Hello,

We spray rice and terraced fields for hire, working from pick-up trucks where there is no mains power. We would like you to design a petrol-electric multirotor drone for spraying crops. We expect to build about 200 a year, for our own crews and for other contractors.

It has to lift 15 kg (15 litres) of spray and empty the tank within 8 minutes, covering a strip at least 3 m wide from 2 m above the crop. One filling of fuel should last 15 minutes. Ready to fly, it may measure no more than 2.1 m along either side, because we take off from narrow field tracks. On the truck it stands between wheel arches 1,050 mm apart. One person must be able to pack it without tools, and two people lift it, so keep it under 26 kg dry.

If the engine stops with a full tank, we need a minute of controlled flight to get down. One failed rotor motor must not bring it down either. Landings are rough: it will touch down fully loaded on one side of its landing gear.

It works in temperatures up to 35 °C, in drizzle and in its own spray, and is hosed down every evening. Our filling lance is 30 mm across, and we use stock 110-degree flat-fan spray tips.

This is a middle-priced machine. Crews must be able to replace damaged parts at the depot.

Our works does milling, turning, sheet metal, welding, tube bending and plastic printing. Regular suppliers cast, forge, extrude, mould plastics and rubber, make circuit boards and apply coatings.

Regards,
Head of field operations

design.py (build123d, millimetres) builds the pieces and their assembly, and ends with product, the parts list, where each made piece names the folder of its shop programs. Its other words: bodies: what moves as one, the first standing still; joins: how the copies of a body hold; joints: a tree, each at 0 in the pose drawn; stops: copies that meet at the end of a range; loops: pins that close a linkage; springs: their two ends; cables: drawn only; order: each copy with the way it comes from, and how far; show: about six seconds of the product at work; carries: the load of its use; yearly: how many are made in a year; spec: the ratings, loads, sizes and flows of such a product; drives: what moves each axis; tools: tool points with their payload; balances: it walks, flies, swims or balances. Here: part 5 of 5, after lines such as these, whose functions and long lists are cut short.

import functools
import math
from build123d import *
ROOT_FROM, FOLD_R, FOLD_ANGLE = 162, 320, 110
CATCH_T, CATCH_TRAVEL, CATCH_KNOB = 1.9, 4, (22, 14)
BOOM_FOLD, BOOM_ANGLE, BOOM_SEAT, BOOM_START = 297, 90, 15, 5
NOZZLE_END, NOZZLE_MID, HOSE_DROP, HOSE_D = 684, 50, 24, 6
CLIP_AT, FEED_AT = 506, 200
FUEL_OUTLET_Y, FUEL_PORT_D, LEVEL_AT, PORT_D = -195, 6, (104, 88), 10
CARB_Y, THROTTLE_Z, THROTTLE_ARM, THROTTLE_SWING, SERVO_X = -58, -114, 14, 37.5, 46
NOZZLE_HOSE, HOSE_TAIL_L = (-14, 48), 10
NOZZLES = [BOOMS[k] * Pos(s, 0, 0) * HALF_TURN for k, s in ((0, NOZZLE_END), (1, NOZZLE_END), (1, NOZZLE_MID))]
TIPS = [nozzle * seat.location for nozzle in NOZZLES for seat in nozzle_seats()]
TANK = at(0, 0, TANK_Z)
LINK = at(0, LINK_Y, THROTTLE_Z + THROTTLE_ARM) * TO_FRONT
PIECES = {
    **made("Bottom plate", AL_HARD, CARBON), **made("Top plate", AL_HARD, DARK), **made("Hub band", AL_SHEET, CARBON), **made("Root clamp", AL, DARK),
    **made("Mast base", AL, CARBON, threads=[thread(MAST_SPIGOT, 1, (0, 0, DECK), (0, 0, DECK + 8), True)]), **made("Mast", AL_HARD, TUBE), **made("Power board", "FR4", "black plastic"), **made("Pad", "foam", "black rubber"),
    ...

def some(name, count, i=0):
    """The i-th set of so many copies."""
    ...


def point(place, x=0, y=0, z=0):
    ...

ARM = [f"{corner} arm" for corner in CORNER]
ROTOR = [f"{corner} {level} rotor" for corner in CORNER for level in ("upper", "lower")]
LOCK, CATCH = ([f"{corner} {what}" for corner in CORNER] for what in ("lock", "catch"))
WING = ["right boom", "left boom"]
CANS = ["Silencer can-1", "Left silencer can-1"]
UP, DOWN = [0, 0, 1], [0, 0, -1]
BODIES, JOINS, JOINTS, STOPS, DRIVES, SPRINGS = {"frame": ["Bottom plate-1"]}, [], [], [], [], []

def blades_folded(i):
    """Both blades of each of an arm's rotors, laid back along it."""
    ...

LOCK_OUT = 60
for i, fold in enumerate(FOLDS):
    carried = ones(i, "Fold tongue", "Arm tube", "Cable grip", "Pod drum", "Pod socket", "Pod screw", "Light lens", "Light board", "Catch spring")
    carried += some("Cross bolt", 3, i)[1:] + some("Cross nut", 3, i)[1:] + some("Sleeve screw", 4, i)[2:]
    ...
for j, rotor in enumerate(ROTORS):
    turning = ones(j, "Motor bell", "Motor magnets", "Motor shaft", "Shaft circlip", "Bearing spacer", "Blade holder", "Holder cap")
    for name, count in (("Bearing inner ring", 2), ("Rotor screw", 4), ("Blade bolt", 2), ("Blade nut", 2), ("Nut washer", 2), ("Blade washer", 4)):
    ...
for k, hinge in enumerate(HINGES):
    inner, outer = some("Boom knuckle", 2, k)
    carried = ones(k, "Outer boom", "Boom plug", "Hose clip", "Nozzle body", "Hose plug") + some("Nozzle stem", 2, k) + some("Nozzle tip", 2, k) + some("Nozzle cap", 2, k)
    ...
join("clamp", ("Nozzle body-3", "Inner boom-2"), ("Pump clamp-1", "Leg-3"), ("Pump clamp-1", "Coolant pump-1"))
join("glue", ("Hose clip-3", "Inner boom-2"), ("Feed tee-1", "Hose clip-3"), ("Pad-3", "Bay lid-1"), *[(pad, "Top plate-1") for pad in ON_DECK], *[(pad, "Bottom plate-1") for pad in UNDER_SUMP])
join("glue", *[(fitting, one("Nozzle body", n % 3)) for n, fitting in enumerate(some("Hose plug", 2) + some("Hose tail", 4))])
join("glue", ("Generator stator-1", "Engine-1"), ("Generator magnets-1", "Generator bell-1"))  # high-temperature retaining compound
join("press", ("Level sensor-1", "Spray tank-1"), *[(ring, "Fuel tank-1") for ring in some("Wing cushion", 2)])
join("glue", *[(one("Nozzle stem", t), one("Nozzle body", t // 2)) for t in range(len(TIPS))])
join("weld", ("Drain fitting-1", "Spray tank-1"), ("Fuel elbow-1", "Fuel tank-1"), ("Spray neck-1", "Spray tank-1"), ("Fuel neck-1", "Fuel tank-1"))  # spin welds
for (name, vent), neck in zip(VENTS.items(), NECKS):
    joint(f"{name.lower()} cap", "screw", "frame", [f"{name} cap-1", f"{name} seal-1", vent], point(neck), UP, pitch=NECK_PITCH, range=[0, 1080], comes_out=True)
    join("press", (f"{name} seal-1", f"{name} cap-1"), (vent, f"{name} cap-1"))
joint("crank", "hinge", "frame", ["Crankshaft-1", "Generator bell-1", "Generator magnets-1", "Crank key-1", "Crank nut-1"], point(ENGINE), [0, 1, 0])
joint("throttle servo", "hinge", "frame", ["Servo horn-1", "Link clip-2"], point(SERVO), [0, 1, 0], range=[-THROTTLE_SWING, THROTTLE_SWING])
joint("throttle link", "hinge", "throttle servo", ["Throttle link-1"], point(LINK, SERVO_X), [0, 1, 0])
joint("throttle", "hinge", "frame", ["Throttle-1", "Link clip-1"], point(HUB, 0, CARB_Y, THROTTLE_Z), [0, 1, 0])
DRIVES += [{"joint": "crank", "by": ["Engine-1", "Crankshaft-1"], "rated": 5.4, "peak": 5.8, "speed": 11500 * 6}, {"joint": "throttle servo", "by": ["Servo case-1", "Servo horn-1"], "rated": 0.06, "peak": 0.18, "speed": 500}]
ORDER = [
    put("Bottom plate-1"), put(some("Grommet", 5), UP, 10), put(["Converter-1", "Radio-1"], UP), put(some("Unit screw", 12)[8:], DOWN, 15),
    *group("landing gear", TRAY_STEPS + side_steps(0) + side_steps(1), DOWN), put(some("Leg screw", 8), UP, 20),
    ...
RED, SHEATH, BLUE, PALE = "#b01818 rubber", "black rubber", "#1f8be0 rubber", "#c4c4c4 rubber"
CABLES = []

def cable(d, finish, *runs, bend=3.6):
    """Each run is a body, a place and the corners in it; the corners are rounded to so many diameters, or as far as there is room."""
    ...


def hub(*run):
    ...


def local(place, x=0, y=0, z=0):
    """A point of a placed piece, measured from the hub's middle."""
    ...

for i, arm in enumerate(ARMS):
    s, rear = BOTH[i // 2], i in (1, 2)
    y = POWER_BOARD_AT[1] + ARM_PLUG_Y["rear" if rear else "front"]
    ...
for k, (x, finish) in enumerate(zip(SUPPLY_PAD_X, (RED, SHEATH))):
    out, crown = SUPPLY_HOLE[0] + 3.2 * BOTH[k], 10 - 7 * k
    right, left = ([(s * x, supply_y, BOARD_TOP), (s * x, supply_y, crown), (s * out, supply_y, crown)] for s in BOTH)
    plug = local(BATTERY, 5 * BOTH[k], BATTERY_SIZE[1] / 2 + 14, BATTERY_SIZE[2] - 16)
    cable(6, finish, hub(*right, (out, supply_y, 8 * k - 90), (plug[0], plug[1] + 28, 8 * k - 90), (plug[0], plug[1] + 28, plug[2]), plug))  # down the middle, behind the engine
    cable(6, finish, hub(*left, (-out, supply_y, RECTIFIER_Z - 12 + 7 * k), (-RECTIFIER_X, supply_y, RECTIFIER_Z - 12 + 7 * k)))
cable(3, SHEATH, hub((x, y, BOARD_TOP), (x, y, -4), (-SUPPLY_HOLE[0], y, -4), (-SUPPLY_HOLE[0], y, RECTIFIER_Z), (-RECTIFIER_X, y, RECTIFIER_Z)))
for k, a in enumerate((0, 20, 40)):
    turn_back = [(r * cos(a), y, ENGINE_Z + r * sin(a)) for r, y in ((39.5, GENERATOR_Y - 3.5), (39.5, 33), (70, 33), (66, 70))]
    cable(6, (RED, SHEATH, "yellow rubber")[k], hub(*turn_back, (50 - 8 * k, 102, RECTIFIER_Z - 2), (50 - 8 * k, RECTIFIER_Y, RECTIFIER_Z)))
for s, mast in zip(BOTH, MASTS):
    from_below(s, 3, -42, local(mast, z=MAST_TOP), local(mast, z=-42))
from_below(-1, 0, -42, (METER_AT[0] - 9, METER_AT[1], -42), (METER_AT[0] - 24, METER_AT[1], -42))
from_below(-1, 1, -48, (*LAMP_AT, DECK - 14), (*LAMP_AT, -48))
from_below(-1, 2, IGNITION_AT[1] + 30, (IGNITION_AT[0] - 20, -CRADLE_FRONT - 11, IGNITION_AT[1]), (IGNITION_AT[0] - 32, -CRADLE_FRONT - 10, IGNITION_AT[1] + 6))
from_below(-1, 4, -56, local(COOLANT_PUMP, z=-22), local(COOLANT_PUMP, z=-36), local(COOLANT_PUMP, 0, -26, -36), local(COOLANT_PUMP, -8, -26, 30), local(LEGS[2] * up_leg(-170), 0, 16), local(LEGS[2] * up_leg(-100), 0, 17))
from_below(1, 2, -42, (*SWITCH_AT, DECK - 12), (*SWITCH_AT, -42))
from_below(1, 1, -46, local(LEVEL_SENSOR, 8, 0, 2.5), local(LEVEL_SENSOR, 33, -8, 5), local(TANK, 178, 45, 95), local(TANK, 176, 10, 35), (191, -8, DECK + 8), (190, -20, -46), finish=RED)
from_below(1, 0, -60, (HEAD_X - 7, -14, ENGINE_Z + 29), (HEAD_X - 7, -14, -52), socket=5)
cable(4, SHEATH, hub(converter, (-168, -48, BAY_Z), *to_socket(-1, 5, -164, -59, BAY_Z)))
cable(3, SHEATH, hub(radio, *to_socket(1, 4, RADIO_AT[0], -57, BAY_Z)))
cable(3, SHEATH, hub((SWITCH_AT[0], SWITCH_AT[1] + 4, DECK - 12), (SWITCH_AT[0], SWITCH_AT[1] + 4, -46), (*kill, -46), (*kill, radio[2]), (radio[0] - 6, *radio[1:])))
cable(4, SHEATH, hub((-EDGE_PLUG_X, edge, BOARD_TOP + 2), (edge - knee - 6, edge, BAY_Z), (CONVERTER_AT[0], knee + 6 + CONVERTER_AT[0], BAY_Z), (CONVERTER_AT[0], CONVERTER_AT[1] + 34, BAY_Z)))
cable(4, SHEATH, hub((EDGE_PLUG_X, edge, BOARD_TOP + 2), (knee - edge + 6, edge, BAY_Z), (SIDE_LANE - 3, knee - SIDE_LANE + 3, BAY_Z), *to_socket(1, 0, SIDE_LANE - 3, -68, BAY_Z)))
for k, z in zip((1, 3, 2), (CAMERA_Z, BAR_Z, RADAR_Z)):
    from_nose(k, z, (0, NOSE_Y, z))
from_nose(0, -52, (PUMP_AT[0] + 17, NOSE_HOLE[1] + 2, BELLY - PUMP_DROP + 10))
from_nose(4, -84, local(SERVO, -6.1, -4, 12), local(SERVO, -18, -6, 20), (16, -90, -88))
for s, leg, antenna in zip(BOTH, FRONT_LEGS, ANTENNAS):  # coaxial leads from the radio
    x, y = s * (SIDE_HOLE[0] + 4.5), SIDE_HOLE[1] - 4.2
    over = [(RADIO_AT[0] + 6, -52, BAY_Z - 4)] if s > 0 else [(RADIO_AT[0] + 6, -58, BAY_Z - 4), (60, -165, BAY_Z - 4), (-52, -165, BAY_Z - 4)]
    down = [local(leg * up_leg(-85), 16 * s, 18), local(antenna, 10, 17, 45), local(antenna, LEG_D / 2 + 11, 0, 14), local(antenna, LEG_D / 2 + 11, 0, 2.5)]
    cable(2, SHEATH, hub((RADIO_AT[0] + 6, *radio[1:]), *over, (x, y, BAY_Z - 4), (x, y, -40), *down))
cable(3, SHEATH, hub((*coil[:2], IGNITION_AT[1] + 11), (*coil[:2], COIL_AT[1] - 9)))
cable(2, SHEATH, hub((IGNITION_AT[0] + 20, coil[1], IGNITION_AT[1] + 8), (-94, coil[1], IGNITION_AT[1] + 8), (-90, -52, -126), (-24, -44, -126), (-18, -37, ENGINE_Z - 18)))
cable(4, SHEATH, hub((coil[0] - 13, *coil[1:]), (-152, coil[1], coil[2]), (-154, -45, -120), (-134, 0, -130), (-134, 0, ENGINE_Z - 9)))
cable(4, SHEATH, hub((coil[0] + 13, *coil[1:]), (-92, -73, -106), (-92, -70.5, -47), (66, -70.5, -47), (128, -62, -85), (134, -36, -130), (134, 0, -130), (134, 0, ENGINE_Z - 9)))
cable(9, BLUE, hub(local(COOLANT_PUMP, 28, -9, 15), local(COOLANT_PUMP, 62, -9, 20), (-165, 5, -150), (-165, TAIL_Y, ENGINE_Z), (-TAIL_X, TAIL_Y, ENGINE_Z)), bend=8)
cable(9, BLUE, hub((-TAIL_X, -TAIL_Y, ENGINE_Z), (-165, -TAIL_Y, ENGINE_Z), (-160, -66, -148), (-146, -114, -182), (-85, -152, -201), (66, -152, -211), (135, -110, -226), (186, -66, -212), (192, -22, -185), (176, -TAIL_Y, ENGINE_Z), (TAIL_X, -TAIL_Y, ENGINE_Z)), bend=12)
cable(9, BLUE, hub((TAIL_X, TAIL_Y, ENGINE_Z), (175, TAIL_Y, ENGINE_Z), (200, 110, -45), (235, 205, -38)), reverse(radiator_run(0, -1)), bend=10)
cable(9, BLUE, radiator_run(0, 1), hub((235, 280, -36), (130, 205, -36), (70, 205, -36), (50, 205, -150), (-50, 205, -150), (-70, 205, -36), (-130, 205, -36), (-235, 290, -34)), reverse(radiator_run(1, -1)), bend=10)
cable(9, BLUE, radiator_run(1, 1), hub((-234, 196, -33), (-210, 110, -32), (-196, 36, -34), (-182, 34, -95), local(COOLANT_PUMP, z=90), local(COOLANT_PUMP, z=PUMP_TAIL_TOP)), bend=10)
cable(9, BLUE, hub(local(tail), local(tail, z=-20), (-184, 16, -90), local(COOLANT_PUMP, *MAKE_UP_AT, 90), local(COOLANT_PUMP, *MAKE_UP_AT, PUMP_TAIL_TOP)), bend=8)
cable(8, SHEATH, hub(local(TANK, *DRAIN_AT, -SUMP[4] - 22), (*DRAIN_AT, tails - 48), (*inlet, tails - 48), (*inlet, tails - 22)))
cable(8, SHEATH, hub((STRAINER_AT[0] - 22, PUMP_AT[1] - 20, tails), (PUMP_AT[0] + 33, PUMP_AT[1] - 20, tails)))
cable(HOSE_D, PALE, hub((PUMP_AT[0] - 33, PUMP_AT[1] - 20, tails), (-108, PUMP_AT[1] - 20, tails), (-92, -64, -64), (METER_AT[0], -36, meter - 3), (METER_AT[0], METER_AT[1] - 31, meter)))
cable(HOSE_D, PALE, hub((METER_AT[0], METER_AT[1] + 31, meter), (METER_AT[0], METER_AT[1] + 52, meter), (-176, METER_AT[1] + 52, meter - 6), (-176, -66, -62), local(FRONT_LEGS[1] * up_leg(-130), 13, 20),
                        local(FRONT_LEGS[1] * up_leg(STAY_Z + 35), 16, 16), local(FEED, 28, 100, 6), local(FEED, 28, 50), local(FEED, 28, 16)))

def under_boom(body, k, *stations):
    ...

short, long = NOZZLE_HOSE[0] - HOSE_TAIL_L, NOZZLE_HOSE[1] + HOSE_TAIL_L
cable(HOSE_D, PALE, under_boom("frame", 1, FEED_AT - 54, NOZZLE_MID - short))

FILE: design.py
cable(HOSE_D, PALE, under_boom("frame", 1, NOZZLE_MID - long), under_boom("frame", 0, 30, BOOM_FOLD - 70), under_boom(WING[0], 0, BOOM_FOLD + 70, CLIP_AT, NOZZLE_END - long))
cable(HOSE_D, PALE, under_boom("frame", 1, FEED_AT + 4, BOOM_FOLD - 70), under_boom(WING[1], 1, BOOM_FOLD + 70, CLIP_AT, NOZZLE_END - long))
outlet = local(TANK, -32, FUEL_OUTLET_Y, -44)
cable(5, PALE, hub(outlet, (-54, FUEL_OUTLET_Y, -15), (-92, -184, -42), (-96, -120, -84), (-76, CARB_Y, -84), (-48, CARB_Y, THROTTLE_Z), (-26, CARB_Y, THROTTLE_Z)), bend=8)

FOLDED_BLADES = {name: angle for i in range(4) for name, angle in blades_folded(i).items()}
SHOW = [
    {"move": {"crank": 720, "throttle servo": -20, **{rotor: 360 for rotor in ROTOR}}, "seconds": 1.2, "steady": True},
    {"light": True, "move": {"crank": 3600, "throttle servo": THROTTLE_SWING, **{rotor: 1440 for rotor in ROTOR}}, "seconds": 2, "steady": True},
    {"move": {**FOLDED_BLADES, **{catch: CATCH_TRAVEL for catch in CATCH}, **{wing: BOOM_ANGLE for wing in WING}, "throttle servo": -THROTTLE_SWING}, "seconds": 1.2},
    {"move": {lock: LOCK_OUT for lock in LOCK}, "seconds": 0.4},
    {"move": {arm: FOLD_ANGLE for arm in ARM}, "seconds": 1.2},
    {"move": {name: 0 for name in LOCK + CATCH}, "seconds": 0.3},
]

product = {
    "name": "Hybrid crop-spraying drone",
    "yearly": 200,
    "pieces": PIECES,
    "bodies": BODIES,
    "joins": JOINS,
    "joints": JOINTS,
    "stops": STOPS,
    "springs": SPRINGS,
    "loops": [{"between": ["throttle link", "throttle"], "at": point(LINK), "axis": [0, 1, 0]}],
    "drives": DRIVES,
    "tools": [{"on": "Spray tank-1", "at": point(TANK, 0, 10, 55), "payload_kg": 15}],
    "balances": True,
    "cables": CABLES,
    "order": ORDER,
    "show": SHOW,
    "carries": [{"on": ["Spray tank-1"], "newtons": 150}],
    "spec": {
        "grams": 20500,
        "volts": 48,
        "watts": 5200,
        "hot": {"Engine-1": 90, **{copy: 250 for copy in CANS + some("Silencer end", 4) + some("Silencer pipe", 4) + some("Silencer saddle", 4) + some("Silencer flange", 2)}},
        "loads": [{"on": "Pod drum-1", "newtons": 160, "way": UP}],  # full thrust of two rotors, 150 N, and a gust
        "flows": [{"of": "water", "bar": 3, "in": point(NOZZLES[0], NOZZLE_HOSE[1] - 3, 0, -HOSE_DROP), "out": point(tip, z=5), "bore": 3} for tip in TIPS[:2]],
    },
}
